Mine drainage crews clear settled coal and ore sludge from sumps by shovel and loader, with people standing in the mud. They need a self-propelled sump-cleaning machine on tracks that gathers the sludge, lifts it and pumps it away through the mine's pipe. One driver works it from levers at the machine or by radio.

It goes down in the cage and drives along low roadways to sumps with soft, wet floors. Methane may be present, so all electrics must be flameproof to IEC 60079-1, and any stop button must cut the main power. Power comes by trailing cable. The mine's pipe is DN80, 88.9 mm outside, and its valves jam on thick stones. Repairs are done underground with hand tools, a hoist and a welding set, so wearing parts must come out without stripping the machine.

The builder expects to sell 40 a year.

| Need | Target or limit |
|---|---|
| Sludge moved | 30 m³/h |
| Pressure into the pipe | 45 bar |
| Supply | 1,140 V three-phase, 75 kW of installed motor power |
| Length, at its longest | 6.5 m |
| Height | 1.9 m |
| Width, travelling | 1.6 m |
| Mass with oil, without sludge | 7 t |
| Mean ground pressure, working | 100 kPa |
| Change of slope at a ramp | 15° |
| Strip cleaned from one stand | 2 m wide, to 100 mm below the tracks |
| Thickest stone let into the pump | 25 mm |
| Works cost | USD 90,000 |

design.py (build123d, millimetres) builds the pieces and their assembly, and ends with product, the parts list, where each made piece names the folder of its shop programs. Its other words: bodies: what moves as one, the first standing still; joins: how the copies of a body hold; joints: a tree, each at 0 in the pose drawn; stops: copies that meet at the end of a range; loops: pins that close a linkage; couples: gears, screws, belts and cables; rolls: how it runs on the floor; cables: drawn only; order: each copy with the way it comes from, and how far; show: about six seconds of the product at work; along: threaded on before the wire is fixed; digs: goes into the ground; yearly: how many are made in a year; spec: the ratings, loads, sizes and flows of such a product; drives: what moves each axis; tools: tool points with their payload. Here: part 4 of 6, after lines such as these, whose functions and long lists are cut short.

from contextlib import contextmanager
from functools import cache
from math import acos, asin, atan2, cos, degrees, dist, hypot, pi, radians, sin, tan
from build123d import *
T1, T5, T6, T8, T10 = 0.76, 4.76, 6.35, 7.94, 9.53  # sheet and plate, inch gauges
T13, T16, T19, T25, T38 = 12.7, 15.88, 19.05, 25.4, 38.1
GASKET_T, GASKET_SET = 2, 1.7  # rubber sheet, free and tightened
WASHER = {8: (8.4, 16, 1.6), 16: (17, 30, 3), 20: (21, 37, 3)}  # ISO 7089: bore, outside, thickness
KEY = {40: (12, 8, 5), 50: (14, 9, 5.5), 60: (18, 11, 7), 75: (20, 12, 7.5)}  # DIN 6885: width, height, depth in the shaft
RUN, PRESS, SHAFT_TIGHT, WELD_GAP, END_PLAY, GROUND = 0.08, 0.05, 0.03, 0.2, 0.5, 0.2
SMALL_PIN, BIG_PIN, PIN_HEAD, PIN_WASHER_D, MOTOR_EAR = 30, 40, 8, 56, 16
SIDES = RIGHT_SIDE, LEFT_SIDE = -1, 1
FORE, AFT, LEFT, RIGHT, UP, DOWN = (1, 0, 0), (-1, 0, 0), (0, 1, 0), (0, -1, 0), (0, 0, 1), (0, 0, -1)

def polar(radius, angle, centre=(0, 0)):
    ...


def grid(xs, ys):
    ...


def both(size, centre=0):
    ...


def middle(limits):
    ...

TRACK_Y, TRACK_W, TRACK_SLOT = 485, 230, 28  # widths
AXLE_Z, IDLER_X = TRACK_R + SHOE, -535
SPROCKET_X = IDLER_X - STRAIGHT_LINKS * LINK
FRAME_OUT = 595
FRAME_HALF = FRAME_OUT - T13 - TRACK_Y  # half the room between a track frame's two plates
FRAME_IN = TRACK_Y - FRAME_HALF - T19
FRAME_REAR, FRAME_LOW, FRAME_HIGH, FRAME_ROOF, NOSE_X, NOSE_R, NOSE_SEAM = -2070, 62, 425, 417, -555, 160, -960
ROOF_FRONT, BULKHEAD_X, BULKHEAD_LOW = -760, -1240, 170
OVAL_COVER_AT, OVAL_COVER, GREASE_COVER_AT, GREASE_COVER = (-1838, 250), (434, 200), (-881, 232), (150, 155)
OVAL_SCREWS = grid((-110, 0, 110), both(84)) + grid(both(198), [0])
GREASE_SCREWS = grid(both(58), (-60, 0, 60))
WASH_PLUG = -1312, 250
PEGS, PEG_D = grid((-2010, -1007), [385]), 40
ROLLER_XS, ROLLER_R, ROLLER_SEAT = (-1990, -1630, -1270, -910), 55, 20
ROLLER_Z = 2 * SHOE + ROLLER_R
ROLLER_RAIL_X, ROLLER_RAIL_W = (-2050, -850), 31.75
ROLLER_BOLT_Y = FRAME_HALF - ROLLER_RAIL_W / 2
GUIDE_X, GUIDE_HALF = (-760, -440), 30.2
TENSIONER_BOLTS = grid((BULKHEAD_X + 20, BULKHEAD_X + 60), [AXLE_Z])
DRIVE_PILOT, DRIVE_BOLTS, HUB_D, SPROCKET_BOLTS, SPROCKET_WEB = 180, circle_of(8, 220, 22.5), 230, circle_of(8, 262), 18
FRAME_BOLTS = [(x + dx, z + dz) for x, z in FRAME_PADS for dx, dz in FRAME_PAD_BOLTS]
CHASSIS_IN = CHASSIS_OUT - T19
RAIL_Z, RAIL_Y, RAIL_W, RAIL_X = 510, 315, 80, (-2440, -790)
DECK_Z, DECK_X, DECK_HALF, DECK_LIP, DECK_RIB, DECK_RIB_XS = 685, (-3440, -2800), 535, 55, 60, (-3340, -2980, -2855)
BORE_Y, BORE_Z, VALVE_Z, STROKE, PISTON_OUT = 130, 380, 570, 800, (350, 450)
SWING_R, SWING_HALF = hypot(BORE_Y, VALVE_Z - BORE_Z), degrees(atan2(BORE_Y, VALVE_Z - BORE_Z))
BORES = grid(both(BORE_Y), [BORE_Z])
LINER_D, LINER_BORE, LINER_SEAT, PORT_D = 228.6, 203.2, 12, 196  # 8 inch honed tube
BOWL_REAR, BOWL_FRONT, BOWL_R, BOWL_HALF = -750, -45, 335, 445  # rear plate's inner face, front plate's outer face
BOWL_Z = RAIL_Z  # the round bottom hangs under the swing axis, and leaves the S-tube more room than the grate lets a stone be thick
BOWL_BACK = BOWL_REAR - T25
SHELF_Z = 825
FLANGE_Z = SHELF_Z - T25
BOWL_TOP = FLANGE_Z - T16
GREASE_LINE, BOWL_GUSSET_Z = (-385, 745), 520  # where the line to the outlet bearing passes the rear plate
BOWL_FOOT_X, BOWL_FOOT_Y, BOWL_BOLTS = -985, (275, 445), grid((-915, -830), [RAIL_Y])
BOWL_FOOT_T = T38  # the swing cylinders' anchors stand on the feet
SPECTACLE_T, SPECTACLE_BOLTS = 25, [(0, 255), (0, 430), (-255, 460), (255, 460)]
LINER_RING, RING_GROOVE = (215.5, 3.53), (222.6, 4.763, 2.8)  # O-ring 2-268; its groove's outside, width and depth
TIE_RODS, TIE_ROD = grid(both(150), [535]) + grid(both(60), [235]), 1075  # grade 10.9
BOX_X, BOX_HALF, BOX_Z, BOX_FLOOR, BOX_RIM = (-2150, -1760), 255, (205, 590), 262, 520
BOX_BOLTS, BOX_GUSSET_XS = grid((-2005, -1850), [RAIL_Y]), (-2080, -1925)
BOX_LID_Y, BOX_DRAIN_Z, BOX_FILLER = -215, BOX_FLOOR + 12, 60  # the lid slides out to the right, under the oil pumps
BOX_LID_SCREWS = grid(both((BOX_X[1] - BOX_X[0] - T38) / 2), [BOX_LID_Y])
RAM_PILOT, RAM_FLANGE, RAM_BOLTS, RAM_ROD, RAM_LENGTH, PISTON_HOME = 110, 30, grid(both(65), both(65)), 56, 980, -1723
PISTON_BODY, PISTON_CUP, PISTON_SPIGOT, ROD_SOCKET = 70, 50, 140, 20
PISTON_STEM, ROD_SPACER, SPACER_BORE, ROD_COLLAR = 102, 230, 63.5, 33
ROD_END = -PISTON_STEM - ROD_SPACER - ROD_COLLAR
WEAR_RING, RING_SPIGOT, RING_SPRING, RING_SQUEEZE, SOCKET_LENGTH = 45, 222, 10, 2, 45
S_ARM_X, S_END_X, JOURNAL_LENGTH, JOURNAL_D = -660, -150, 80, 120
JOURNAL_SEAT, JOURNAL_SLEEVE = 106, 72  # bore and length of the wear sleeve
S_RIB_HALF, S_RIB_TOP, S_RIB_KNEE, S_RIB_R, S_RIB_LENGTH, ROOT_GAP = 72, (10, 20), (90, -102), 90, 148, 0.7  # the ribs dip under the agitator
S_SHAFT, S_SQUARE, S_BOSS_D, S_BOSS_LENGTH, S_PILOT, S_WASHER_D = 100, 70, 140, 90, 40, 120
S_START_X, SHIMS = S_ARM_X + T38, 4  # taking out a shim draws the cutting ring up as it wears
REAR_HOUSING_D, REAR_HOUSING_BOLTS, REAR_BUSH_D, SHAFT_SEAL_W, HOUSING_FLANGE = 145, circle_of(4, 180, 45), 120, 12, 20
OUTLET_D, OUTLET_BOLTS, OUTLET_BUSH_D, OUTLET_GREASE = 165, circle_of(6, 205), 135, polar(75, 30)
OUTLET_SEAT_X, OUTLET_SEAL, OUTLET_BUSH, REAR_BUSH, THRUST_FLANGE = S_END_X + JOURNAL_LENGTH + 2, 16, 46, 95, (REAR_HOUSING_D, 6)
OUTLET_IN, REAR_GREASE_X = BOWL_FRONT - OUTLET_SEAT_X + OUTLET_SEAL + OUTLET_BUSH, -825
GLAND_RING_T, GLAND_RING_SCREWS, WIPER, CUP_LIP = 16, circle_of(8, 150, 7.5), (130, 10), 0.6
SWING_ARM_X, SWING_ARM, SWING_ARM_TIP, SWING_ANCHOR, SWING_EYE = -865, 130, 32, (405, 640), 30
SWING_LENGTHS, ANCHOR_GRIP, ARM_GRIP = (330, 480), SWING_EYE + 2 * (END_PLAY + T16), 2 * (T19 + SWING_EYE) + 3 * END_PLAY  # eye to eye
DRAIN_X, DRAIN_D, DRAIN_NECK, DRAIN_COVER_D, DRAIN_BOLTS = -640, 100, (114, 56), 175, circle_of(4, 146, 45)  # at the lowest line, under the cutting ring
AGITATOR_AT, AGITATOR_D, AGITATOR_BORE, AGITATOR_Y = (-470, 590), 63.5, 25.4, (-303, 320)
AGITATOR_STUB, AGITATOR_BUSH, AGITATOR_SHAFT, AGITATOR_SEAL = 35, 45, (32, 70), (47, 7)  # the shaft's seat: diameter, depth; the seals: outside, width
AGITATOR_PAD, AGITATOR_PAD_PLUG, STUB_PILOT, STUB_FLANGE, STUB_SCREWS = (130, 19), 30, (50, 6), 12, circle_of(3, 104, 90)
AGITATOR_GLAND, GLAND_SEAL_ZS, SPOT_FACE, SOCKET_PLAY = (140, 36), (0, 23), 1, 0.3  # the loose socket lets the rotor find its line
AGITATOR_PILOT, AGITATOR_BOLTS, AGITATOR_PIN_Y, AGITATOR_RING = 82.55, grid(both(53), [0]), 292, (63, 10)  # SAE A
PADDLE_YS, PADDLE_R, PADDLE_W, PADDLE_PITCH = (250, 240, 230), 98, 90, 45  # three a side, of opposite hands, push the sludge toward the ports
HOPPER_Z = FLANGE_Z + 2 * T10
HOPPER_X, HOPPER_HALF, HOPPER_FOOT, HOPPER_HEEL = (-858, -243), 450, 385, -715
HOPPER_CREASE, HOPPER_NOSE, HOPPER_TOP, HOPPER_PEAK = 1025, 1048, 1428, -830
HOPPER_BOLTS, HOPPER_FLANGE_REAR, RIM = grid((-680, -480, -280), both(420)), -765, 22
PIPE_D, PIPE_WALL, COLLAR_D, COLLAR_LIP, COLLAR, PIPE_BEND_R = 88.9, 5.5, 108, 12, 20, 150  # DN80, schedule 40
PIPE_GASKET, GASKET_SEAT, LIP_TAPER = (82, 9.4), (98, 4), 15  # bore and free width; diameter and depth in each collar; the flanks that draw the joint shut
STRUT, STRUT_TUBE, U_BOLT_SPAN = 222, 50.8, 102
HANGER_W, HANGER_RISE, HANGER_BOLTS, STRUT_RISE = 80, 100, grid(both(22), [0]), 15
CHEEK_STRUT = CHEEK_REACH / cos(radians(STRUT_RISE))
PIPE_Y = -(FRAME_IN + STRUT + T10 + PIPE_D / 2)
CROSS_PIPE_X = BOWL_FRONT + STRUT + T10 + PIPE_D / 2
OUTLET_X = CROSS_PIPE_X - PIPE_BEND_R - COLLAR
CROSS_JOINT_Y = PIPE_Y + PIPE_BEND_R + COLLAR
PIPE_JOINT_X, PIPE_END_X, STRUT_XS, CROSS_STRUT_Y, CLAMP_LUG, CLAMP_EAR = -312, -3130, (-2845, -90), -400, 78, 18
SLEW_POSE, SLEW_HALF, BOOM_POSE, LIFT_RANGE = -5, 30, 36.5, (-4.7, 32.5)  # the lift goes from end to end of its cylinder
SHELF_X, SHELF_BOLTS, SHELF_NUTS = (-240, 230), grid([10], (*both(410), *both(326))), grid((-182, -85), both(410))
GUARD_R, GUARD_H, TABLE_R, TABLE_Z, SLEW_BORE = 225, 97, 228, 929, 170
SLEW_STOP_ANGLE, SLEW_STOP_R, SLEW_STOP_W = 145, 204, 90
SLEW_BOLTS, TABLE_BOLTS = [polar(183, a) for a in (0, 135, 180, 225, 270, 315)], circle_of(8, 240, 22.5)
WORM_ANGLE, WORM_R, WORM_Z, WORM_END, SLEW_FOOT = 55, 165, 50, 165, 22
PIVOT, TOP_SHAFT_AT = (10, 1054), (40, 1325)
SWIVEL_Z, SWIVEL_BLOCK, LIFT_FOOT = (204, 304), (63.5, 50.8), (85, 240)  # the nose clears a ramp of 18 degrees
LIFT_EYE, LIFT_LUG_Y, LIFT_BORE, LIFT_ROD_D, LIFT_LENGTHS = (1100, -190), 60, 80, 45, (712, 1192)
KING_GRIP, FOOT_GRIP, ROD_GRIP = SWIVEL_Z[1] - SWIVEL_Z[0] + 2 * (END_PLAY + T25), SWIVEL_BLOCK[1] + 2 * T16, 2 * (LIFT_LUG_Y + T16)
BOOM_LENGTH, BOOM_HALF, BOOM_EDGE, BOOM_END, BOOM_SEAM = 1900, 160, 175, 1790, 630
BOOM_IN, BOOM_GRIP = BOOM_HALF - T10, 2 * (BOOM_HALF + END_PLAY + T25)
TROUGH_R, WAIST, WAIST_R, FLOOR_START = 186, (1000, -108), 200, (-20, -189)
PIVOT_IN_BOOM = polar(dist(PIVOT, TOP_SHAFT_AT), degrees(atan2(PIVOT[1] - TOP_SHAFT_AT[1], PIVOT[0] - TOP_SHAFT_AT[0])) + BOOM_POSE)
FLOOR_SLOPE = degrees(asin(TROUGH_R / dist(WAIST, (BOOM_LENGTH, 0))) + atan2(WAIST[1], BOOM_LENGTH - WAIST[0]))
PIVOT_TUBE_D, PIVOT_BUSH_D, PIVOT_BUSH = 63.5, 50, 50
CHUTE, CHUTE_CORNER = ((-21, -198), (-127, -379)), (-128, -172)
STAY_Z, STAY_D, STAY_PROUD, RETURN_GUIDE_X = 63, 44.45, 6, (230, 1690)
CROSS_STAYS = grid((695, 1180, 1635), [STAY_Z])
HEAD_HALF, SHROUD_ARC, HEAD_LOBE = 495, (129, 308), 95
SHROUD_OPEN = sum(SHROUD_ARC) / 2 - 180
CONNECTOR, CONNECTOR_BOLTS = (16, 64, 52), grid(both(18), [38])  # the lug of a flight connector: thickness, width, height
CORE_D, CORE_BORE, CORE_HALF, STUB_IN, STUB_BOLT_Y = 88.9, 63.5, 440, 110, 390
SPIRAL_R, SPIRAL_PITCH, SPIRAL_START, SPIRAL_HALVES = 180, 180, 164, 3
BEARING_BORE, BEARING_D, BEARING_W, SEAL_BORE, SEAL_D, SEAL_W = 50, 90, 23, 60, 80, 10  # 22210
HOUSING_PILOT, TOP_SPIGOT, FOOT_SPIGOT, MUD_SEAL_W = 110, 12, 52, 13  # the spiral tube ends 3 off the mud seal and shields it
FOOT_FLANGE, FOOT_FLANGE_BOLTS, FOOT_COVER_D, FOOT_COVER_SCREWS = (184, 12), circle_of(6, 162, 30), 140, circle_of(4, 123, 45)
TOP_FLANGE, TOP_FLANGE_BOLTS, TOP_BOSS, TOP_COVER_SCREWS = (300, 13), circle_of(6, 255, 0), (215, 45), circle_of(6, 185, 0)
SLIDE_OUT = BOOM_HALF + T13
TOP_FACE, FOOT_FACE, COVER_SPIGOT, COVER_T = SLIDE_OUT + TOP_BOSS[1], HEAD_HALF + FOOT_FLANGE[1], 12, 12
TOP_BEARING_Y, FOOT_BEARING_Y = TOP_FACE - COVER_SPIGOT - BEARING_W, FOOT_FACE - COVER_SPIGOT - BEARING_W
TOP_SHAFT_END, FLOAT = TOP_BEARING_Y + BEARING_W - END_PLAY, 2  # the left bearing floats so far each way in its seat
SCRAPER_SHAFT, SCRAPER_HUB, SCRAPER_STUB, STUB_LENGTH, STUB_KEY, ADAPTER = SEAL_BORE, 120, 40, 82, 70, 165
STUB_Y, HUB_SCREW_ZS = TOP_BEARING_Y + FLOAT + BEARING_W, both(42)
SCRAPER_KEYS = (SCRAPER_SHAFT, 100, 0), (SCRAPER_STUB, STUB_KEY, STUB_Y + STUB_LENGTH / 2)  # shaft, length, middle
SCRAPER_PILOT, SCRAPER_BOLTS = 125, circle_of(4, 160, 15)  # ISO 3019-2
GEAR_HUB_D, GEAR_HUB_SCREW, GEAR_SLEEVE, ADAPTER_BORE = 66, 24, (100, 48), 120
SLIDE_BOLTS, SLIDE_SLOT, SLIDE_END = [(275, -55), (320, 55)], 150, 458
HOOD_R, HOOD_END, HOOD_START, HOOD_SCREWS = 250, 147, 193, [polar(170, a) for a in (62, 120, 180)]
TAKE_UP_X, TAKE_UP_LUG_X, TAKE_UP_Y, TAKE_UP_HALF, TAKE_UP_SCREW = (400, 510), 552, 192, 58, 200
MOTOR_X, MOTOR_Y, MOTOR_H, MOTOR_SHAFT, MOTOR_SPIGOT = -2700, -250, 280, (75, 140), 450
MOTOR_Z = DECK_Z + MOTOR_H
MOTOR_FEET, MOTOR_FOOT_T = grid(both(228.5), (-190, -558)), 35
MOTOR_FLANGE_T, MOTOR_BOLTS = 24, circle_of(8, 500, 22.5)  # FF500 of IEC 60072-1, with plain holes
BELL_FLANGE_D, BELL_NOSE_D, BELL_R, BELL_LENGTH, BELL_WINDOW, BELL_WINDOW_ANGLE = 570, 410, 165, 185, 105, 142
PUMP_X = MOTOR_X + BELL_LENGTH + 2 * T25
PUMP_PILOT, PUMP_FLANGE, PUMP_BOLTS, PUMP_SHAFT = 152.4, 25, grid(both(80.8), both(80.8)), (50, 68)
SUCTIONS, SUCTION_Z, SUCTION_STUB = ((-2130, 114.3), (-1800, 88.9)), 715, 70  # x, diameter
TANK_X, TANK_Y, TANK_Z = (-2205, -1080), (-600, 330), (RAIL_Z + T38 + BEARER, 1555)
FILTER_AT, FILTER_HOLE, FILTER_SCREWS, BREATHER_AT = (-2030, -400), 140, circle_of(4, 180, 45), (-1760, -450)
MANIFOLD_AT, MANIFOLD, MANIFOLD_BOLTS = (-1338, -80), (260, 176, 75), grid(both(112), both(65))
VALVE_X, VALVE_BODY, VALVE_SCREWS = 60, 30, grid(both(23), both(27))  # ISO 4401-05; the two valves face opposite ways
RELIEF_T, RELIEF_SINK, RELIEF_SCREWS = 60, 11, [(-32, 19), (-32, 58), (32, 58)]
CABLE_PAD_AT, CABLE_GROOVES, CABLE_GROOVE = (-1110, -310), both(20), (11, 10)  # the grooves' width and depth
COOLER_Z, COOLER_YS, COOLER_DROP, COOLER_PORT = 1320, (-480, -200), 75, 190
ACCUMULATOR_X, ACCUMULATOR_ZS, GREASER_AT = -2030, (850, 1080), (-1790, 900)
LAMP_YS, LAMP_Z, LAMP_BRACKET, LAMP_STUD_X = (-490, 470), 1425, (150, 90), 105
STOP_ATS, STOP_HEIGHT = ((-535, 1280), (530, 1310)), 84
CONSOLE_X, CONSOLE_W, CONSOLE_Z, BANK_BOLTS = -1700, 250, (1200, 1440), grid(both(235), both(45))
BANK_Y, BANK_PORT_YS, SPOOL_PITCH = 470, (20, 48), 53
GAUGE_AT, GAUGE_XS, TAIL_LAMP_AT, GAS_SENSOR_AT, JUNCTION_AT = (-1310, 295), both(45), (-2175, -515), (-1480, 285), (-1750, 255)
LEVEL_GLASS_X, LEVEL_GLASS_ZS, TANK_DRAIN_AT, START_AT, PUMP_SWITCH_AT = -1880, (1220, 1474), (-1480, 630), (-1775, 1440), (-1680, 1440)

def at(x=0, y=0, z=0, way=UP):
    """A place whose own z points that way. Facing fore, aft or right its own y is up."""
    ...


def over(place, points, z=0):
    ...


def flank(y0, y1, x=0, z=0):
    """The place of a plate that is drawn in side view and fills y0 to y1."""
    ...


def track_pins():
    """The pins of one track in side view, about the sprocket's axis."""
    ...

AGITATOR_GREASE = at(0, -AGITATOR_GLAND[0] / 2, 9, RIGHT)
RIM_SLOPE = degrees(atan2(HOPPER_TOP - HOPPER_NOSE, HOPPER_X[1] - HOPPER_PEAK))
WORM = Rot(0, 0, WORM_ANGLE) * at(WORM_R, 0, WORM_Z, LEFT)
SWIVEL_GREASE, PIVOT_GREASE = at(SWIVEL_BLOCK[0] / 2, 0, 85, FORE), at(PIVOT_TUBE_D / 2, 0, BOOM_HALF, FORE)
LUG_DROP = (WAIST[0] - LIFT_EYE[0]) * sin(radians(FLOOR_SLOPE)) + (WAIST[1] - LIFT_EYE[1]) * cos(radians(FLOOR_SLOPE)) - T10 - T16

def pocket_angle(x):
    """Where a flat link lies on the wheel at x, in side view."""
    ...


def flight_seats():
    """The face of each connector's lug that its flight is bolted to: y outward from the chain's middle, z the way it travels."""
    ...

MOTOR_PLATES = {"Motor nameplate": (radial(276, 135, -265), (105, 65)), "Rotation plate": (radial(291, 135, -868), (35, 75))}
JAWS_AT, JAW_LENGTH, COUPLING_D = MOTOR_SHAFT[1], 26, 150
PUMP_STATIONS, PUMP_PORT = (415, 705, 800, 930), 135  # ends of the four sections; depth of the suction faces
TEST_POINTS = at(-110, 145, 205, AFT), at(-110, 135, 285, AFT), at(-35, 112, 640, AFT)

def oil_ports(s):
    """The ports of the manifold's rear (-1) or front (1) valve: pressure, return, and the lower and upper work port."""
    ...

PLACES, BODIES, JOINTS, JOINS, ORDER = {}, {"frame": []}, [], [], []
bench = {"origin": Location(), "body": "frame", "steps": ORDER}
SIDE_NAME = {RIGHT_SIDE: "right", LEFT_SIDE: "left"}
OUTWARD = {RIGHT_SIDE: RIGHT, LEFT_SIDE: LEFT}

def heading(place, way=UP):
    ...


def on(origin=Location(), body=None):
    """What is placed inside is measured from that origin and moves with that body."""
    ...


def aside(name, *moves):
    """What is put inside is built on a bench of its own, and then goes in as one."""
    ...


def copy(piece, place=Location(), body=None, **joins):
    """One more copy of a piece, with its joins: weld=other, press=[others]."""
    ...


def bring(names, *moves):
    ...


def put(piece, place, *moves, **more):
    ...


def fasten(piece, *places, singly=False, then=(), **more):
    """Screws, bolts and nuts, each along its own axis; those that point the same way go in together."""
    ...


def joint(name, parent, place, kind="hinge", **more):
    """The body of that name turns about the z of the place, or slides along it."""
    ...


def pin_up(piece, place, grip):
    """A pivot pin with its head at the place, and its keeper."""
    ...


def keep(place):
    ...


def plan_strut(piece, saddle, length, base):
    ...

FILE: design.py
def plan_crawler(s):
    side, out, inward, y = SIDE_NAME[s], OUTWARD[s], OUTWARD[-s], s * TRACK_Y
    drive, idler, plug = at(SPROCKET_X, y, AXLE_Z, out), at(IDLER_X, y, AXLE_Z, out), at(WASH_PLUG[0], s * (FRAME_OUT + T16), WASH_PLUG[1], out)
    with aside(f"{side} crawler", out, 400):
        with aside(f"{side} track frame"):
            inner = put("Track inner plate", flank(s * FRAME_IN, s * (FRAME_IN + T19)))
            roof = put("Track roof", at(middle((FRAME_REAR, ROOF_FRONT)), y, FRAME_ROOF - T10), out, 100, weld=inner)
            bulkhead = put("Track bulkhead", at(BULKHEAD_X, y, middle((BULKHEAD_LOW, FRAME_ROOF - T10)), AFT), out, 250, weld=[inner, roof])
            put("Track slide bar", at(FRAME_REAR + 20, y, FRAME_ROOF + T25 / 2, FORE), UP, 100, weld=roof)
            plan_track_bars(y, -s, inner, inner)
            with aside(f"{side} outer plate", out, 100):
                outer = put("Track outer plate", flank(s * (FRAME_OUT - T13), s * FRAME_OUT), weld=[roof, bulkhead])
                nose = put("Track nose", flank(s * (FRAME_OUT - T13), s * FRAME_OUT), FORE, 50, weld=[outer, roof])
                plan_track_bars(y, s, outer, nose)
                put("Drain boss", plug * Pos(0, 0, -T16), out, 50, weld=outer)
                for x, z in PEGS:
                    put("Lifting peg", at(x, s * FRAME_OUT, z, out), out, 50, weld=outer)
        bring([copy("Track tensioner", idler), copy("Idler fork", idler), copy("Idler", idler, f"{side} idler")], FORE, 1000)
        joint(f"{side} idler", "frame", at(IDLER_X, y, AXLE_Z, LEFT))
        fasten("Bolt M16x45", *(at(x, s * FRAME_IN, z, inward) for x, z in TENSIONER_BOLTS))
        fasten("Screw M12x25", idler * Pos(0, 0, FRAME_HALF - 0.3))
        for i, x in enumerate(ROLLER_XS):
            axle = at(x, y, ROLLER_Z, LEFT)
            bring([copy("Roller axle", axle), copy("Roller", axle, f"{side} roller {i + 1}")], DOWN, 150)
            joint(f"{side} roller {i + 1}", "frame", axle)
        fasten("Screw M12x55", *over(at(0, y, ROLLER_Z - ROLLER_SEAT, DOWN), grid(ROLLER_XS, both(ROLLER_BOLT_Y))))
        bring([copy("Travel motor", drive), copy("Travel hub", drive, f"{side} sprocket")], out, 200)
        joint(f"{side} sprocket", "frame", at(SPROCKET_X, y, AXLE_Z, LEFT))
        fasten("Screw M12x40", *over(at(SPROCKET_X, s * FRAME_IN, AXLE_Z, inward), DRIVE_BOLTS))
        with on(body=f"{side} sprocket"):
            put("Sprocket", at(SPROCKET_X, y, AXLE_Z, RIGHT), out, 200)
            fasten("Screw M12x55", *over(drive, SPROCKET_BOLTS, SPROCKET_WEB))
        put("Drain plug", plug, out, 30)
        for piece, (x, z), screws in (("Oval cover", OVAL_COVER_AT, OVAL_SCREWS), ("Grease cover", GREASE_COVER_AT, GREASE_SCREWS)):
            put(piece, at(x, s * FRAME_OUT, z, out), out, 50)
            fasten("Screw M8x16", *over(at(x, s * FRAME_OUT, z, out), screws, T5))
    fasten("Bolt M16x60", *(at(x, s * CHASSIS_IN, z, inward) for x, z in FRAME_BOLTS))
    track = copy("Track", at(SPROCKET_X, y, AXLE_Z, RIGHT))
    retainers = [copy("Track pin retainer", at(SPROCKET_X + x, y + s * TRACK_W / 2, AXLE_Z + z, out), press=track) for x, z in track_pins()]
    ORDER.append({"put": [track, *retainers], "in_place": "wound"})  # it is laid round the frame open, and closed by its master pin


def plan_track_bars(y, toward, plate, nose):
    """The roller rail and the two idler guides on the inside of one plate."""
    put("Roller rail", at(ROLLER_RAIL_X[0], y + toward * ROLLER_BOLT_Y, ROLLER_Z + ROLLER_SEAT, FORE), OUTWARD[-toward], 50, weld=plate)
    for z in both(GUIDE_HALF + T19 / 2, AXLE_Z):
        put("Idler guide", at(GUIDE_X[0], y + toward * (FRAME_HALF - T19 / 2), z, FORE), OUTWARD[-toward], 50, weld=nose)


def across(s):
    """The way of a plate across the machine whose own x points to that side."""
    return FORE if s == LEFT_SIDE else AFT


def s_tube_at(x, turn=0):
    return at(x, 0, VALVE_Z, FORE) * Rot(0, 0, turn - SWING_HALF)


SWING_PLANES = {s: SWING_ARM_X - ARM_GRIP / 2 - s * (SWING_EYE + END_PLAY) / 2 for s in SIDES}
SWING_PIN = polar(SWING_ARM, 90 - SWING_HALF, (0, VALVE_Z))
SWING_FORK = [s_tube_at(x, 90) for x in (SWING_ARM_X - ARM_GRIP, SWING_ARM_X - T19)]
SADDLES = [at(x, -FRAME_IN - STRUT, VALVE_Z, RIGHT) for x in STRUT_XS] + [at(BOWL_FRONT + STRUT, CROSS_STRUT_Y, VALVE_Z, FORE)]
AGITATOR_FACE = at(AGITATOR_AT[0], BOWL_R + T8 + T16 - SPOT_FACE, AGITATOR_AT[1], LEFT)


def plan_rings(x, way):
    """The O-rings round both bores, in the face at x that looks that way."""
    bring([copy("O-ring {}x{}".format(*LINER_RING), at(x, y, z, way) * Pos(0, 0, -RING_GROOVE[2] / 2)) for y, z in BORES], way, 30)


def plan_bowl():
    drain = at(DRAIN_X, 0, BOWL_Z - BOWL_R, DOWN)
    with aside("bowl"):
        rear = put("Bowl rear plate", at(BOWL_REAR, way=AFT))
        shell = put("Bowl shell", at(BOWL_REAR, 0, BOWL_Z, FORE), FORE, 100, weld=rear)
        put("Agitator pad", at(AGITATOR_AT[0], -BOWL_R, AGITATOR_AT[1], LEFT), LEFT, 100, weld=shell)
        put("Drain neck", drain, DOWN, 100, weld=shell)
        front = put("Bowl front plate", at(BOWL_FRONT - T19, way=FORE), FORE, 100, weld=shell)
        cheeks = [put(f"{SIDE_NAME[s].title()} cheek", at(0, s * (BOWL_R + T8), 0, OUTWARD[s]), OUTWARD[s], 100, weld=shell) for s in SIDES]
        for s in SIDES:
            put("Foot gusset", at(BOWL_REAR, s * (BOWL_R + T8), BOWL_GUSSET_Z - s * T13 / 2, (0, 0, s)), OUTWARD[s], 120, weld=[rear, shell])
        put("Bowl flange", at(z=BOWL_TOP), UP, 100, weld=[rear, shell, front, *cheeks])
        for s in SIDES:
            foot = put("Bowl foot", at(z=RAIL_Z) if s == LEFT_SIDE else at(z=RAIL_Z + BOWL_FOOT_T, way=DOWN), AFT, 100, weld=rear)
            put("Foot gusset", at(BOWL_BACK, s * (BOWL_FOOT_Y[0] + T13) - T13 / 2, RAIL_Z + BOWL_FOOT_T, RIGHT) * Rot(0, 180, 0), AFT, 200, weld=[rear, foot])
            for x in both(SWING_EYE / 2 + END_PLAY + T16 / 2, SWING_PLANES[s]):
                put("Swing anchor", at(x - s * T16 / 2, s * SWING_ANCHOR[0], SWING_ANCHOR[1], across(s)), UP, 100, weld=foot)
        for z in (SWIVEL_Z[0] - END_PLAY - T25, SWIVEL_Z[1] + END_PLAY):
            put("Swivel lug", at(z=z), FORE, 100, weld=front)
        put("Bowl keel", flank(*both(T19 / 2)), AFT, 30, UP, 700, weld=[front, shell])
        end = SADDLES[1] * Pos(0, HANGER_RISE, -T16)
        strut = put("Cheek strut", end * Rot(-STRUT_RISE, 0, 0) * Pos(0, 0, -CHEEK_STRUT), RIGHT, 100, weld=cheeks[0])
        put("Strut end", end, RIGHT, 50, weld=strut)
        plan_strut("Pipe strut", SADDLES[2], STRUT, front)
    with on(drain * Pos(0, 0, DRAIN_NECK[1])):
        put("Drain gasket", at(), UP, 50)
        put("Drain cover", at(z=GASKET_SET), UP, 50)
        fasten("Bolt M12x25", *over(at(z=GASKET_SET + T10), DRAIN_BOLTS))
    with aside("spectacle plate with rings", FORE, 15, UP, 600):
        put("Spectacle plate", at(BOWL_REAR + SPECTACLE_T, way=AFT))
        plan_rings(BOWL_REAR, AFT)
    fasten("Bolt M16x45", *over(at(BOWL_BACK, way=AFT), SPECTACLE_BOLTS))


def plan_s_tube():
    inlet, shaft = Pos(0, -SWING_R), s_tube_at(SWING_ARM_X - ARM_GRIP, 90)
    joint("S-tube", "frame", s_tube_at(0), range=[0, round(2 * SWING_HALF, 2)])
    with on(body="S-tube"):
        with aside("S-tube with ring", UP, 650):
            with aside("S-tube weldment"):
                arm = put("S-tube arm", s_tube_at(S_ARM_X))
                tube = put("S-tube", s_tube_at(S_START_X), FORE, 100, weld=arm)
                journal = put("S-tube journal", s_tube_at(S_END_X), FORE, 100, weld=tube)
                put("S-tube boss", s_tube_at(S_START_X - S_BOSS_LENGTH, 90), AFT, 100, weld=arm)
                for side in both(S_RIB_HALF + T19 / 2, T19 / 2):
                    rib = s_tube_at(S_START_X) * Pos(side, 0) * Rot(0, -90, 0)
                    put("S-tube rib", rib, heading(rib, LEFT), 250, weld=[arm, tube])
                put("Ring socket", s_tube_at(S_ARM_X - SOCKET_LENGTH) * inlet, AFT, 100, weld=arm)
            put("Journal sleeve", s_tube_at(S_END_X + JOURNAL_LENGTH - JOURNAL_SLEEVE), FORE, 100, press=journal)
            put("Ring spring", s_tube_at(BOWL_REAR + SPECTACLE_T + WEAR_RING - RING_SQUEEZE) * inlet, AFT, 50)
            put("Cutting ring", s_tube_at(BOWL_REAR + SPECTACLE_T) * inlet, AFT, 50)
        put("S-tube shaft", shaft * Pos(0, 0, SHIMS * T1), AFT, 400)
        put("Shaft washer", s_tube_at(S_START_X), FORE, 50, UP, 400)
        fasten("Bolt M24x60 with thread lock", s_tube_at(S_START_X + T25))
    outlet, rear = at(BOWL_FRONT, 0, VALVE_Z, FORE), at(BOWL_BACK, 0, VALVE_Z, AFT)
    with aside("outlet bearing", FORE, 150):
        housing = put("Outlet housing", outlet)
        put("Pipe collar", at(OUTLET_X, 0, VALVE_Z, AFT), FORE, 50, weld=housing)
        put("Journal seal", at(OUTLET_SEAT_X - OUTLET_SEAL, 0, VALVE_Z, FORE), AFT, 80, press=housing)
        put("Outlet bush", outlet * Pos(0, 0, -OUTLET_IN) * Rot(0, 0, 30), AFT, 60, press=housing)
        gland = outlet * at(z=-OUTLET_IN, way=DOWN) * Rot(0, 0, -15)
        with aside("gland ring with wiper", AFT, 30):
            put("Journal wiper", gland, FORE, 20, press=put("Gland ring", gland))
        fasten("Screw M6x25 with thread lock", *over(gland, GLAND_RING_SCREWS, GLAND_RING_T))
        put("Grease nipple", outlet * Pos(*OUTLET_GREASE, HOUSING_FLANGE), FORE, 20)
    fasten("Bolt M16x40", *over(outlet, OUTLET_BOLTS, HOUSING_FLANGE))
    with aside("rear bearing", AFT, 260):
        housing = put("Rear housing", rear * Rot(0, 0, 180))
        put("Rear bush", at(SWING_ARM_X + THRUST_FLANGE[1], 0, VALVE_Z, FORE), AFT, 120, press=housing)
        put("Shaft seal", at(SWING_ARM_X + THRUST_FLANGE[1] + REAR_BUSH, 0, VALVE_Z, FORE), FORE, 50, press=housing)
    fasten("Screw M16x45", *over(rear, REAR_HOUSING_BOLTS, HOUSING_FLANGE))
    with on(body="S-tube"):
        with aside("swing fork", AFT, 120):
            hub = put("Swing hub", shaft)
            for cheek in SWING_FORK:
                put("Swing arm", cheek, heading(cheek, FORE), 100, weld=hub)
        for i in range(SHIMS):
            put("Shaft shim", shaft * Pos(0, 0, (SHIMS - 1 - i) * T1), AFT, 20)
        put("Shaft washer", at(SWING_ARM_X - ARM_GRIP, 0, VALVE_Z, AFT), AFT, 20)
        fasten("Bolt M24x60 with thread lock", at(SWING_ARM_X - ARM_GRIP - T25, 0, VALVE_Z, AFT))


def plan_agitator():
    (x, z), seal = AGITATOR_AT, AGITATOR_SEAL[1]
    end, stub, motor = at(x, AGITATOR_Y[0], z, LEFT), at(x, AGITATOR_PAD[1] - BOWL_R, z, LEFT), AGITATOR_FACE * Pos(0, 0, AGITATOR_GLAND[1])
    joint("agitator", "frame", AGITATOR_FACE)
    with aside("agitator with stub", LEFT, 10, UP, 350):
        with on(body="agitator"):
            tube = put("Agitator tube", end)
            for s in SIDES:
                for i, y in enumerate(PADDLE_YS):
                    blade = at(x, s * y, z) * Rot(0, 120 * i, 0) * Rot(0, 0, s * PADDLE_PITCH)
                    put("Agitator paddle", blade * at(0, T10 / 2, 0, RIGHT), heading(blade), 50, weld=tube)
            put("Agitator bush", end * Pos(0, 0, 2 * seal), RIGHT, 80, press=tube)
            for depth in (2 * seal, seal):
                put("Stub seal", end * at(z=depth, way=DOWN), RIGHT, 30, press=tube)
        put("Agitator stub", stub, RIGHT, 80)
    for (dx, _), screw in zip(STUB_SCREWS, over(stub, STUB_SCREWS, STUB_FLANGE)):
        fasten("Screw M8x25 with thread lock", screw, then=(FORE if dx > 1 else AFT, 70, UP, 320))
    put("Grease nipple", at(x, -BOWL_R - T8 - T16, z, RIGHT), RIGHT, 20)
    put("O-ring {}x{}".format(*AGITATOR_RING), AGITATOR_FACE * Pos(0, 0, -(T16 - SPOT_FACE + 7) / 2), LEFT, 40)
    with aside("agitator gland", LEFT, 40), on(AGITATOR_FACE):
        gland = put("Agitator gland", at())
        for height in GLAND_SEAL_ZS[::-1]:
            put("Gland seal", at(z=height, way=DOWN), DOWN, 40, press=gland)
        put("Grease nipple", AGITATOR_GREASE, RIGHT, 20)
    bring([copy("Agitator motor", motor), copy("Agitator motor shaft", motor, "agitator")], LEFT, 180)
    fasten("Screw M12x65", *over(motor, AGITATOR_BOLTS, MOTOR_EAR))
    fasten("Bolt M12x80", at(x + AGITATOR_D / 2, AGITATOR_PIN_Y, z, FORE), body="agitator")
    fasten("Locknut M12", at(x - AGITATOR_D / 2, AGITATOR_PIN_Y, z, AFT), body="agitator")


def plan_clamp(place, *collars):
    """Two halves round the collars that meet at the place, with their ears along its x."""
    halves = [place * Rot(0, 0, turn) for turn in (0, 180)]
    for half in halves:
        put("Clamp half", half, heading(half, LEFT), 70, clamp=collars)
    fasten("Bolt M12x35", *(half * at(CLAMP_LUG, CLAMP_EAR, 0, LEFT) for half in halves))


def plan_piston(name):
    rear, front = at(z=ROD_END + ROD_COLLAR), at(z=-PISTON_STEM)
    rod = put("Rod collar", rear * at(way=DOWN), UP, 30)
    fasten("Screw M20x50 with thread lock", at(z=ROD_END + 12))
    with aside(f"{name} spacer", UP, 30):
        spacer = put("Spacer pipe", rear * Pos(0, 0, COLLAR))
        ends = put("Spacer collar", rear, DOWN, 30, weld=spacer), put("Spacer collar", front * at(way=DOWN), UP, 30, weld=spacer)
    plan_clamp(rear, rod, ends[0])
    with aside(name, UP, 30):
        stem = put("Piston stem", front)
        put("Piston body", at(), UP, 50)
        put("Piston cup", at(z=PISTON_BODY), UP, 70)
        put("Piston plate", at(z=PISTON_BODY + PISTON_CUP), UP, 20)
        fasten("Bolt M20x140 with thread lock", at(z=PISTON_BODY + PISTON_CUP + T10))
    plan_clamp(front, ends[1], stem)


def plan_pumping_cylinders():
    bring([copy("Tie rod", at(BOWL_REAR - 2, y, z, FORE)) for y, z in TIE_RODS], AFT, 50)
    plan_rings(BOWL_BACK + LINER_SEAT, AFT)
    bring([copy("Material cylinder", at(BOWL_BACK + LINER_SEAT, y, z, AFT)) for y, z in BORES], AFT, 50)
    with aside("water box with rams", AFT, 850):
        with aside("water box"):
            ends = [put("Water box rear", at(BOX_X[0], way=FORE))]
            trough = put("Water box trough", at(BOX_X[0] + T38, way=FORE), FORE, 100, weld=ends)
            ends.append(put("Water box front", at(BOX_X[1] - T38, way=FORE), FORE, 100, weld=trough))
            for s in SIDES:
                cheek = put("Water box cheek", at(middle(BOX_X), s * BOX_HALF, middle((RAIL_Z, BOX_Z[1])), OUTWARD[s]), OUTWARD[s], 100, weld=[*ends, trough])
                foot = put("Water box foot", at(z=RAIL_Z) if s == LEFT_SIDE else at(z=RAIL_Z + T19, way=DOWN), OUTWARD[s], 100, weld=cheek)
                for x in BOX_GUSSET_XS:
                    put("Foot gusset", at(x - s * T13 / 2, s * (BOX_HALF + T16), RAIL_Z + T19, across(s)), UP, 100, weld=[cheek, foot])
        put("Drain plug", at(BOX_X[0], 0, BOX_DRAIN_Z, AFT), AFT, 30)
        plan_rings(BOX_X[1] - LINER_SEAT, FORE)
        for s, (y, z), out in zip(SIDES, BORES, PISTON_OUT):
            body, barrel, piston = f"{SIDE_NAME[s]} piston", at(BOX_X[0], y, z, AFT), at(PISTON_HOME + out, y, z, FORE)
            joint(body, "frame", piston, "slide", range=[-out, STROKE - out])
            bring([copy("Ram barrel", barrel), copy("Ram rod", piston * Pos(0, 0, ROD_END), body)], AFT, 1100)
            fasten("Bolt M20x55", *over(barrel, RAM_BOLTS, RAM_FLANGE))
            with on(piston, body):
                plan_piston(body)
    fasten("Nut M20", *(at(BOX_X[1] - T38, y, z, AFT) for y, z in TIE_RODS), singly=True)
    lid = put("Water box lid", at(middle(BOX_X), 0, BOX_Z[1]), UP, 50)
    put("Filler plug", at(middle(BOX_X), BOX_LID_Y, BOX_Z[1] + T5), UP, 30, press=lid)
    fasten("Screw M8x16", *over(at(middle(BOX_X), 0, BOX_Z[1]), BOX_LID_SCREWS, T5))


def swing_cylinder_at(s):
    """The foot eye of a swing cylinder, its x toward the pin of the arm."""
    slope = degrees(atan2(SWING_PIN[1] - SWING_ANCHOR[1], SWING_ANCHOR[0] - s * SWING_PIN[0]))
    return at(SWING_PLANES[s], s * SWING_ANCHOR[0], SWING_ANCHOR[1], across(-s)) * Rot(0, 0, slope)


def plan_swing_cylinders():
    for s in SIDES:
        side, foot, reach = SIDE_NAME[s], swing_cylinder_at(s), dist(SWING_PIN, (s * SWING_ANCHOR[0], SWING_ANCHOR[1]))
        joint(f"{side} swing barrel", "frame", foot)
        joint(f"{side} swing rod", f"{side} swing barrel", foot * at(way=FORE), "slide", range=[round(length - reach, 1) for length in SWING_LENGTHS])
        bring([copy("Swing barrel", foot, f"{side} swing barrel"), copy("Swing rod", foot * Pos(reach, 0), f"{side} swing rod")], UP, 200)
        pin_up("Swing anchor pin", at(SWING_PLANES[s] - ANCHOR_GRIP / 2, s * SWING_ANCHOR[0], SWING_ANCHOR[1], FORE), ANCHOR_GRIP)
    with on(body="S-tube"):
        pin_up("Swing arm pin", at(SWING_ARM_X - ARM_GRIP, *SWING_PIN, FORE), ARM_GRIP)
        fasten("Setscrew M8x16 with thread lock", *(cheek * at(SWING_ARM + (SMALL_PIN - RUN) / 2 + 16, 0, T19 / 2, FORE) for cheek in SWING_FORK))


def plan_slurry_pump():
    with aside("slurry pump", UP, 5, FORE, 350, UP, 900):
        plan_bowl()
        plan_s_tube()
        plan_agitator()
        plan_pumping_cylinders()
    fasten("Bolt M16x35", *(at(x, s * y, RAIL_Z + T19) for x, y in BOX_BOLTS for s in SIDES))
    fasten("Bolt M16x55", *(at(x, s * y, RAIL_Z + BOWL_FOOT_T) for x, y in BOWL_BOLTS for s in SIDES))
    plan_swing_cylinders()


def plan_hopper():
    put("Grate", at(z=FLANGE_Z), UP, 100)
    with aside("hopper", UP, 30, FORE, 80, UP, 200):
        flange = put("Hopper flange", at(z=FLANGE_Z + T10))
        back = put("Hopper back", at(way=RIGHT), UP, 100, weld=flange)
        for s in SIDES:
            side = put(f"Hopper {SIDE_NAME[s]} side", at(HOPPER_X[0], way=FORE), OUTWARD[s], 100, weld=[flange, back])
            put("Hopper side rim", Pos(middle((HOPPER_PEAK, HOPPER_X[1])), s * (HOPPER_HALF - RIM / 2), middle((HOPPER_TOP, HOPPER_NOSE))) * Rot(0, RIM_SLOPE, 0), UP, 100, weld=side)
        put("Hopper back rim", at(HOPPER_X[0] + RIM / 2, 0, HOPPER_TOP) * Rot(0, 0, 90), UP, 100, weld=back)
    fasten("Bolt M12x35", *over(at(z=HOPPER_Z), HOPPER_BOLTS))


def plan_delivery_pipe():
    def collar(x, y, way, to):
        return put("Pipe collar", at(x, y, 0, way), [-v for v in way], 50, weld=to)

    def gasket(x, y, way):
        put("Pipe gasket", at(x, y, 0, way) * Pos(0, 0, -PIPE_GASKET[1] / 2), way, 30)

    def clamp(x, y, along, collars, lugs=UP):
        plan_clamp(Location(Plane((x, y, 0), lugs, along)), *collars)

    put("Pipe hanger", SADDLES[1], RIGHT, 50)
    fasten("Bolt M12x25", *over(SADDLES[1] * Pos(0, HANGER_RISE), HANGER_BOLTS, T10))
    with on(at(z=VALVE_Z)):
        gasket(OUTLET_X, 0, FORE)
        with aside("outlet bend", FORE, 200):
            bend = put("Pipe bend", at(OUTLET_X + COLLAR, -PIPE_BEND_R))
            inlet = collar(OUTLET_X, 0, FORE, bend)
            cross = collar(CROSS_PIPE_X, CROSS_JOINT_Y, LEFT, put("Cross pipe", at(CROSS_PIPE_X, -PIPE_BEND_R, 0, RIGHT), RIGHT, 50, weld=bend))
        clamp(OUTLET_X, 0, FORE, ("Pipe collar-1", inlet))
        gasket(CROSS_PIPE_X, CROSS_JOINT_Y, RIGHT)
        with aside("corner bend", RIGHT, 200):
            bend = put("Pipe bend", at(OUTLET_X + COLLAR, PIPE_Y + PIPE_BEND_R) * Rot(0, 0, -90))
            inlet = collar(CROSS_PIPE_X, CROSS_JOINT_Y, RIGHT, bend)
            mouth = collar(OUTLET_X, PIPE_Y, FORE, bend)
        clamp(CROSS_PIPE_X, CROSS_JOINT_Y, LEFT, (cross, inlet), (2, 0, -1))
        for piece, rear, front in (("Short pipe", PIPE_JOINT_X, OUTLET_X), ("Long pipe", PIPE_END_X, PIPE_JOINT_X)):
            gasket(front, PIPE_Y, AFT)
            with aside(piece.lower(), AFT, 10, RIGHT, 200):
                length = put(piece, at(rear + COLLAR, PIPE_Y, 0, FORE))
                end, inlet = collar(rear, PIPE_Y, FORE, length), collar(front, PIPE_Y, AFT, length)
            clamp(front, PIPE_Y, FORE, (mouth, inlet))
            mouth = end
    for saddle in SADDLES:
        put("U-bolt", saddle * at(0, 0, T10 + PIPE_D - U_BOLT_SPAN / 2 + 6, FORE), heading(saddle), 130)
        for y in both(U_BOLT_SPAN / 2):
            fasten("Locknut M12", saddle * at(0, y, 0, DOWN), then=(AFT if saddle is SADDLES[1] else UP if y > 0 else RIGHT if saddle is SADDLES[2] else AFT, 70))


SLEW = Rot(0, 0, SLEW_POSE)
BOOM = SLEW * Pos(TOP_SHAFT_AT[0], 0, TOP_SHAFT_AT[1]) * Rot(0, BOOM_POSE, 0)
ROD_EYE = polar(hypot(*LIFT_EYE), degrees(atan2(LIFT_EYE[1], LIFT_EYE[0])) - BOOM_POSE, TOP_SHAFT_AT)
LIFT_CYLINDER = SLEW * at(LIFT_FOOT[0], 0, LIFT_FOOT[1], RIGHT) * Rot(0, 0, degrees(atan2(ROD_EYE[1] - LIFT_FOOT[1], ROD_EYE[0] - LIFT_FOOT[0])))
PIVOT_TUBE = at(PIVOT_IN_BOOM[0], BOOM_HALF, PIVOT_IN_BOOM[1], RIGHT)
SLEW_MOTOR = at(z=SHELF_Z) * WORM * Pos(0, 0, WORM_END)


def plan_turret():
    with on(SLEW, "swivel"), aside("swivel", FORE, 100):
        joint("swivel", "frame", at(z=SWIVEL_Z[0]))
        block_copy = put("Swivel block", at(z=SWIVEL_Z[0]))
        for s in SIDES:
            put("Swivel cheek", flank(s * SWIVEL_BLOCK[1] / 2, s * (SWIVEL_BLOCK[1] / 2 + T16), *LIFT_FOOT), OUTWARD[s], 50, weld=block_copy)
        put("Grease nipple", at(z=SWIVEL_Z[0]) * SWIVEL_GREASE, FORE, 20)
    pin_up("King pin", at(z=middle(SWIVEL_Z) - KING_GRIP / 2), KING_GRIP)
    with aside("shelf", UP, 100):
        shelf = put("Shelf", at(z=FLANGE_Z))
        put("Slew guard", at(z=SHELF_Z), UP, 100, weld=shelf)
        put("Slew stop", Rot(0, 0, SLEW_STOP_ANGLE) * at(SLEW_STOP_R, 0, middle((SHELF_Z, TABLE_Z + T25)), FORE), UP, 100, weld=shelf)
    fasten("Bolt M16x45", *over(at(z=SHELF_Z), SHELF_BOLTS))
    fasten("Bolt M16x60", *over(at(z=SHELF_Z), SHELF_NUTS))
    fasten("Nut M16", *(at(x, y, BOWL_TOP, DOWN) for x, y in SHELF_NUTS))
    joint("turret", "frame", at(z=SHELF_Z), range=list(both(SLEW_HALF, -SLEW_POSE)))
    bring([copy("Slew housing", at(z=SHELF_Z)), copy("Slew motor", SLEW_MOTOR), copy("Slew ring", SLEW * at(z=SHELF_Z), "turret")], UP, 200)
    fasten("Screw M16x45", *over(at(z=SHELF_Z), SLEW_BOLTS, SLEW_FOOT))
    with on(SLEW, "turret"):
        with aside("turntable", UP, 100):
            table = put("Turntable", at(z=TABLE_Z))
            for s in SIDES:
                put("Boom lug", flank(s * (BOOM_HALF + END_PLAY), s * BOOM_GRIP / 2, *PIVOT), UP, 100, weld=table)
        fasten("Bolt M16x45", *over(at(z=TABLE_Z + T25), TABLE_BOLTS))


def plan_boom_weldment():
    eye = Pos(LIFT_EYE[0], 0, LIFT_EYE[1]) * Rot(0, FLOOR_SLOPE, 0)
    (x0, z0), (x1, z1) = CHUTE
    with aside("boom weldment"):
        sides = [put("Boom side", flank(-BOOM_IN, -BOOM_HALF))]
        roots = [put("Right boom root", at(0, -BOOM_HALF, 0, LEFT), AFT, 100, weld=sides[0])]
        floor = put("Trough floor", at(way=RIGHT), LEFT, 100, weld=sides + roots)
        chute = put("Chute", Pos((x0 + x1) / 2, 0, (z0 + z1) / 2) * Rot(0, -degrees(atan2(z0 - z1, x0 - x1)), 0), LEFT, 100, weld=roots)
        sides.append(put("Boom side", flank(BOOM_IN, BOOM_HALF), LEFT, 100, weld=floor))
        roots.append(put("Boom root", flank(BOOM_IN, BOOM_HALF), LEFT, 100, weld=[floor, chute, sides[1]]))
        tube = put("Pivot tube", PIVOT_TUBE, LEFT, 400, weld=roots)
        stays = [put("Cross stay", at(x, BOOM_HALF + STAY_PROUD, z, RIGHT), LEFT, 400, weld=sides) for x, z in CROSS_STAYS]
        pad = put("Lift pad", eye * Pos(0, 0, LUG_DROP), DOWN, 100, weld=[floor, *sides])
        shroud = put("Shroud", at(BOOM_LENGTH, way=RIGHT), FORE, 300, weld=[floor, *sides])
        for s, side, root in zip(SIDES, sides, roots):
            put("Return guide", flank(s * T19 / 2, s * 1.5 * T19, RETURN_GUIDE_X[0], STAY_Z + STAY_D / 2), UP, 150, weld=stays)
            put("Lift lug", eye * flank(s * LIFT_LUG_Y, s * (LIFT_LUG_Y + T16)), DOWN, 100, weld=pad)
            put("Shroud gusset", at(BOOM_LENGTH - TROUGH_R - T6, s * BOOM_HALF, -s * T10 / 2, (0, 0, s)), OUTWARD[s], 400, weld=[shroud, side])
            put("Head end plate", flank(s * (HEAD_HALF - T13), s * HEAD_HALF, BOOM_LENGTH), OUTWARD[s], 100, weld=shroud)
            lug = put("Take-up lug", Location(Plane((TAKE_UP_LUG_X, s * TAKE_UP_Y, 0), (0, 0, -s), FORE)), OUTWARD[s], 100, weld=root)
            for z in both(TAKE_UP_HALF - T13 / 2):
                put("Take-up gusset", at(TAKE_UP_LUG_X, s * BOOM_HALF, z - s * T13 / 2, (0, 0, s)), OUTWARD[s], 100, weld=[lug, root])
    for s in SIDES:
        put("Pivot bush", at(PIVOT_IN_BOOM[0], s * (BOOM_HALF - PIVOT_BUSH), PIVOT_IN_BOOM[1], OUTWARD[s]), OUTWARD[s], 80, press=tube)
    put("Grease nipple", PIVOT_TUBE * PIVOT_GREASE, FORE, 20)


def plan_chain_wheel(core, x):
    """The pocket wheel at that place along the boom, on a core along z."""
    rim = put("Chain rim", at(z=-T19 / 2), UP, 550, weld=core)
    for z, way in ((T19 / 2, UP), (-T19 / 2 - T16, DOWN)):
        put("Chain wheel", at(z=z) * Rot(0, 0, -pocket_angle(x)), way, 550, weld=[core, rim])


def plan_bearing(piece, name, face, height, spigot, bolt, bolts, shaft, floats=0, submerged=False):
    """A housing on that face with its seals, and the bearing in it."""
    with on(face):
        with aside(name, UP, 130):
            housing, floor = put(piece, at()), SEAL_W + MUD_SEAL_W * submerged + 1 - spigot
            put("Bearing seal", at(z=floor, way=DOWN), DOWN, 40, press=housing)
            if submerged:
                put("Mud seal", at(z=floor - SEAL_W, way=DOWN), DOWN, 30, press=housing)
        fasten(bolt, *bolts)
        ring = at(z=height - COVER_SPIGOT - BEARING_W + floats)
        bring([copy("Bearing outer ring", ring), copy("Bearing inner ring", ring, shaft)], UP, 100)


def plan_cover(piece, face, screw, screws):
    put(piece, face, heading(face), 40)
    fasten(screw, *over(face, screws, COVER_T))
    put("Grease nipple", face * Pos(0, 0, COVER_T), heading(face), 20)

def plan_scraper_shaft():
    joint("scraper", "boom", at(way=LEFT))
    with on(body="scraper"), aside("scraper shaft", AFT, 350), on(at(way=LEFT)):
        with aside("scraper wheel"):
            plan_chain_wheel(put("Scraper hub", at(z=-SCRAPER_HUB / 2)), 0)
        with aside("keyed shaft", UP, 320):
            put("Scraper shaft", at())
            for shaft, length, z in SCRAPER_KEYS:
                put(f"Key {KEY[shaft][0]}x{length}", at(z=z), FORE, 20)
        fasten("Setscrew M10x12 with thread lock", *(at(0, (SCRAPER_SHAFT - RUN) / 2 + 12, z, LEFT) for z in HUB_SCREW_ZS))
    for s in SIDES:
        out = OUTWARD[s]
        with aside(f"{SIDE_NAME[s]} slide", out, 130):
            put("Take-up block", flank(s * SLIDE_OUT, s * (SLIDE_OUT + T38)), out, 50, weld=put("Take-up slide", flank(s * BOOM_HALF, s * SLIDE_OUT)))
        fasten("Countersunk M16x45 with thread lock", *(at(x, s * BOOM_IN, z, OUTWARD[-s]) for x, z in SLIDE_BOLTS))
        fasten("Washer M16", *(at(x, s * SLIDE_OUT, z, out) for x, z in SLIDE_BOLTS))
        fasten("Nut M16 blackened", *(at(x, s * (SLIDE_OUT + WASHER[16][2]), z, out) for x, z in SLIDE_BOLTS))
        with aside(f"{SIDE_NAME[s]} take-up screw", FORE, 80):
            put("Bolt M20x200", at(TAKE_UP_X[1] + TAKE_UP_SCREW, s * TAKE_UP_Y, 0, FORE))
            put("Nut M20", at(TAKE_UP_LUG_X + T25, s * TAKE_UP_Y, 0, FORE), AFT, 100)
        plan_bearing("Top housing", f"{SIDE_NAME[s]} top housing", at(0, s * SLIDE_OUT, 0, out), TOP_BOSS[1], TOP_SPIGOT, "Screw M12x25", over(at(z=TOP_FLANGE[1]), TOP_FLANGE_BOLTS), "scraper", FLOAT * (s == LEFT_SIDE))
    with on(body="scraper"):
        keep(at(0, -TOP_BEARING_Y - BEARING_W, 0, RIGHT))
    plan_cover("Top cover", at(0, -TOP_FACE, 0, RIGHT), "Screw M10x25", TOP_COVER_SCREWS)
    with on(at(0, STUB_Y, 0, LEFT), "scraper"):
        put("Coupling hub", at(), UP, 100)
        fasten("Setscrew M10x12 with thread lock", at(0, SCRAPER_STUB / 2 - 0.02 + 12, GEAR_HUB_SCREW, LEFT))
    put("Motor adapter", at(0, TOP_FACE, 0, LEFT), LEFT, 200)
    with on(at(0, STUB_Y + STUB_LENGTH, 0, LEFT), "scraper"):
        bring([copy("Coupling sleeve", at(z=-GEAR_SLEEVE[1] / 2)), copy("Coupling hub", at(z=STUB_LENGTH - FLOAT / 2) * Rot(180, 0, 0))], UP, 150)
    fasten("Screw M10x180", *over(SCRAPER_MOTOR, TOP_COVER_SCREWS))
    bring([copy("Scraper motor", SCRAPER_MOTOR), copy("Scraper motor shaft", SCRAPER_MOTOR, "scraper")], LEFT, 120)
    fasten("Screw M12x35", *over(SCRAPER_MOTOR, SCRAPER_BOLTS, MOTOR_EAR), singly=True)


SCRAPER_MOTOR = at(0, TOP_FACE + ADAPTER, 0, LEFT)


def plan_spirals():
    with on(at(BOOM_LENGTH)):
        joint("spirals", "boom", at(way=LEFT))
        with on(body="spirals"):
            with aside("spirals", (cos(radians(SHROUD_OPEN)), 0, sin(radians(SHROUD_OPEN))), 450):
                with on(at(way=LEFT)):
                    tube = put("Spiral tube", at())
                    plan_chain_wheel(tube, BOOM_LENGTH)
                for s, hand in ((RIGHT_SIDE, "Left"), (LEFT_SIDE, "Right")):
                    for i in range(SPIRAL_HALVES):
                        put(f"{hand} hand flight", at(0, s * (SPIRAL_START + i * SPIRAL_PITCH / 2), 0, OUTWARD[s]) * Rot(0, 0, 180 * (i + 1)), DOWN if i % 2 else UP, 200, weld=tube)
            for s in SIDES:
                put("Spiral stub", at(0, s * CORE_HALF, 0, OUTWARD[s]), OUTWARD[s], 180)
            fasten("Bolt M12x110", *(at(CORE_D / 2, y, 0, FORE) for y in both(STUB_BOLT_Y)))
            for s in SIDES:
                fasten("Locknut M12", at(-CORE_D / 2, s * STUB_BOLT_Y, 0, AFT), then=(OUTWARD[s], 35, UP, 260))
        for s in SIDES:
            out = OUTWARD[s]
            plan_bearing("Foot housing", f"{SIDE_NAME[s]} foot housing", at(0, s * HEAD_HALF, 0, out), FOOT_FLANGE[1], FOOT_SPIGOT, "Screw M10x25", over(at(z=FOOT_FLANGE[1]), FOOT_FLANGE_BOLTS), "spirals", submerged=True)
            with on(body="spirals"):
                keep(at(0, s * (FOOT_BEARING_Y + BEARING_W), 0, out))
            put("Cover gasket", at(0, s * FOOT_FACE, 0, out), out, 30)
            plan_cover("Foot cover", at(0, s * (FOOT_FACE + GASKET_SET), 0, out), "Screw M8x25", FOOT_COVER_SCREWS)


def plan_boom():
    with on(BOOM, "boom"), aside("boom", heading(Rot(0, -BOOM_POSE, 0)), 500):
        plan_boom_weldment()
        plan_scraper_shaft()
        plan_spirals()
        with on(at(way=RIGHT)), aside("chain with flights"):
            put("Scraper chain", at())
            for seat in flight_seats():
                put("Scraper flight", seat, heading(seat, LEFT), 100)
                fasten("Bolt M12x25 with thread lock", *over(seat, CONNECTOR_BOLTS, T10))
        bench["steps"][-1] = {"put": ["@chain with flights"], "in_place": "wound"}  # it is drawn through the trough open, and closed by a connector
        with aside("hood", (-0.5, 0, 0.866), 300):
            hood = put("Hood", at(way=RIGHT))
            for s in SIDES:
                put("Hood cheek", flank(s * SLIDE_OUT, s * (SLIDE_OUT + T5)), OUTWARD[s], 50, weld=hood)
        fasten("Screw M10x16", *(at(x, s * (SLIDE_OUT + T5), z, OUTWARD[s]) for s in SIDES for x, z in HOOD_SCREWS))
    with on(SLEW, "turret"):
        joint("boom", "turret", at(PIVOT[0], 0, PIVOT[1], RIGHT), range=list(LIFT_RANGE))
        pin_up("Boom pin", at(PIVOT[0], -BOOM_GRIP / 2, PIVOT[1], LEFT), BOOM_GRIP)
    reach = dist(LIFT_FOOT, ROD_EYE)
    with on(LIFT_CYLINDER):
        joint("lift barrel", "swivel", at())
        joint("lift rod", "lift barrel", at(way=FORE), "slide", range=[round(length - reach, 1) for length in LIFT_LENGTHS])
        bring([copy("Lift barrel", at(), "lift barrel"), copy("Lift rod", at(reach), "lift rod")], RIGHT, 120)
    with on(SLEW, "swivel"):
        pin_up("Lift foot pin", at(LIFT_FOOT[0], -FOOT_GRIP / 2, LIFT_FOOT[1], LEFT), FOOT_GRIP)
    with on(SLEW, "boom"):
        pin_up("Lift rod pin", at(ROD_EYE[0], -ROD_GRIP / 2, ROD_EYE[1], LEFT), ROD_GRIP)


MOTOR = at(MOTOR_X, MOTOR_Y, MOTOR_Z, FORE)


def plan_power_unit():
    joint("motor shaft", "frame", MOTOR)
    with aside("power unit", UP, 500), on(MOTOR):
        shaft = copy("Motor shaft", at(), "motor shaft")
        bring([copy("Motor", at()), shaft, *(copy(name, place) for name, (place, _) in MOTOR_PLATES.items())])
        with on(body="motor shaft"):
            put("Motor hub", at(z=JAWS_AT), UP, 150, press=shaft)
            put("Coupling spider", at(z=JAWS_AT), UP, 50)
        with aside("bell housing", UP, 200):
            flange = put("Bell flange", at(z=T25) * Rot(0, 180, 0))
            shell = put("Bell shell", at(z=T25), UP, 100, weld=flange)
            ribs = [put("Bell rib", Rot(0, 0, a) * at(0, T13 / 2, T25, RIGHT), (*polar(1, a), 0), 150, weld=[flange, shell]) for a in range(0, 360, 90)]
            put("Bell nose", at(z=T25 + BELL_LENGTH), UP, 100, weld=[shell, *ribs])
        fasten("Screw M16x70", *over(at(z=T25), MOTOR_BOLTS))
        fasten("Nut M16", *over(at(z=-MOTOR_FLANGE_T, way=DOWN), MOTOR_BOLTS), singly=True)
        put("Window plug", at(z=T25), (*polar(1, BELL_WINDOW_ANGLE), 0), 40, press=shell)
        with on(at(z=PUMP_X - MOTOR_X)):
            with aside("pumps with hub", UP, 100):
                shaft = copy("Pump shaft", at(), "motor shaft")
                elbows = [copy(f"{name} suction elbow", at(0, -PUMP_PORT, x - PUMP_X)) for name, (x, _) in zip(("Main", "Feed"), SUCTIONS)]
                bring([*(copy(f"{name} pump") for name in ("Main", "Feed", "Gear")), *elbows, *(copy("Test point", place) for place in TEST_POINTS), shaft])
                put("Pump hub", at(z=MOTOR_X + JAWS_AT + JAW_LENGTH - PUMP_X, way=DOWN), DOWN, 80, body="motor shaft", press=shaft)
            fasten("Screw M20x50", *over(at(z=PUMP_FLANGE), PUMP_BOLTS), singly=True)
    feet = [(MOTOR_X + x, MOTOR_Y + y) for y, x in MOTOR_FEET]
    fasten("Bolt M20x70 with thread lock", *(at(x, y, DECK_Z - T10, DOWN) for x, y in feet), singly=True)
    for x, y in feet:
        put("Washer M20", at(x, y, DECK_Z + MOTOR_FOOT_T), UP, 27, LEFT if y > MOTOR_Y else RIGHT, 100)
    fasten("Nut M20", *(at(x, y, DECK_Z + MOTOR_FOOT_T + WASHER[20][2]) for x, y in feet), singly=True)


TANK_TOP = TANK_Z[1]
COOLER = at(TANK_X[0] - T16, middle(COOLER_YS), COOLER_Z, AFT)
ACCUMULATOR = at(ACCUMULATOR_X, TANK_Y[1] + T16, middle(ACCUMULATOR_ZS), LEFT)
GREASER = at(GREASER_AT[0], TANK_Y[1] + T16, GREASER_AT[1], LEFT) * Rot(0, 0, 180)
TAIL_LAMP, GAS_SENSOR = at(*TAIL_LAMP_AT, TANK_TOP + T16) * Rot(0, 0, 90), at(*GAS_SENSOR_AT, TANK_TOP + T16)
CABLE_PAD = at(*CABLE_PAD_AT, TANK_TOP + T16) * Rot(0, 0, 90)
JUNCTION_BOX = at(*JUNCTION_AT, TANK_TOP + T16)
STOPS = [at(TANK_X[1] + T16, y, z, FORE) * Rot(0, 0, 90) for y, z in STOP_ATS]
LAMPS = [at(TANK_X[1] + LAMP_STUD_X, y, LAMP_Z) for y in LAMP_YS]
VALVE_BLOCK, FILTER = at(*MANIFOLD_AT, TANK_TOP + T16), at(*FILTER_AT, TANK_TOP + T16)
VALVES = {s: VALVE_BLOCK * Pos(s * VALVE_X, 0, MANIFOLD[2]) * Rot(0, 0, 90 + 90 * s) for s in (-1, 1)}
HOSE_PORTS = {s: [port * Pos(0, 0, RELIEF_T * (s < 0 and i < 2)) for i, port in enumerate(oil_ports(s))] for s in VALVES}
TANK_DRAIN, START = at(TANK_DRAIN_AT[0], TANK_Y[1], TANK_DRAIN_AT[1], LEFT), at(START_AT[0], TANK_Y[1] + T16, START_AT[1], LEFT) * Rot(0, 0, 90)
LEVER_BANK = at(middle((CONSOLE_X, TANK_X[1])), BANK_Y, CONSOLE_Z[0] + T6)
PUMP_SWITCH = at(PUMP_SWITCH_AT[0], TANK_Y[1] + T16, PUMP_SWITCH_AT[1], LEFT) * Rot(0, 0, 90)
COOLER_PADS = over(COOLER, grid(both((COOLER_YS[1] - COOLER_YS[0]) / 2), [0]))
ACCUMULATOR_PADS = over(ACCUMULATOR, grid([0], both((ACCUMULATOR_ZS[1] - ACCUMULATOR_ZS[0]) / 2)))
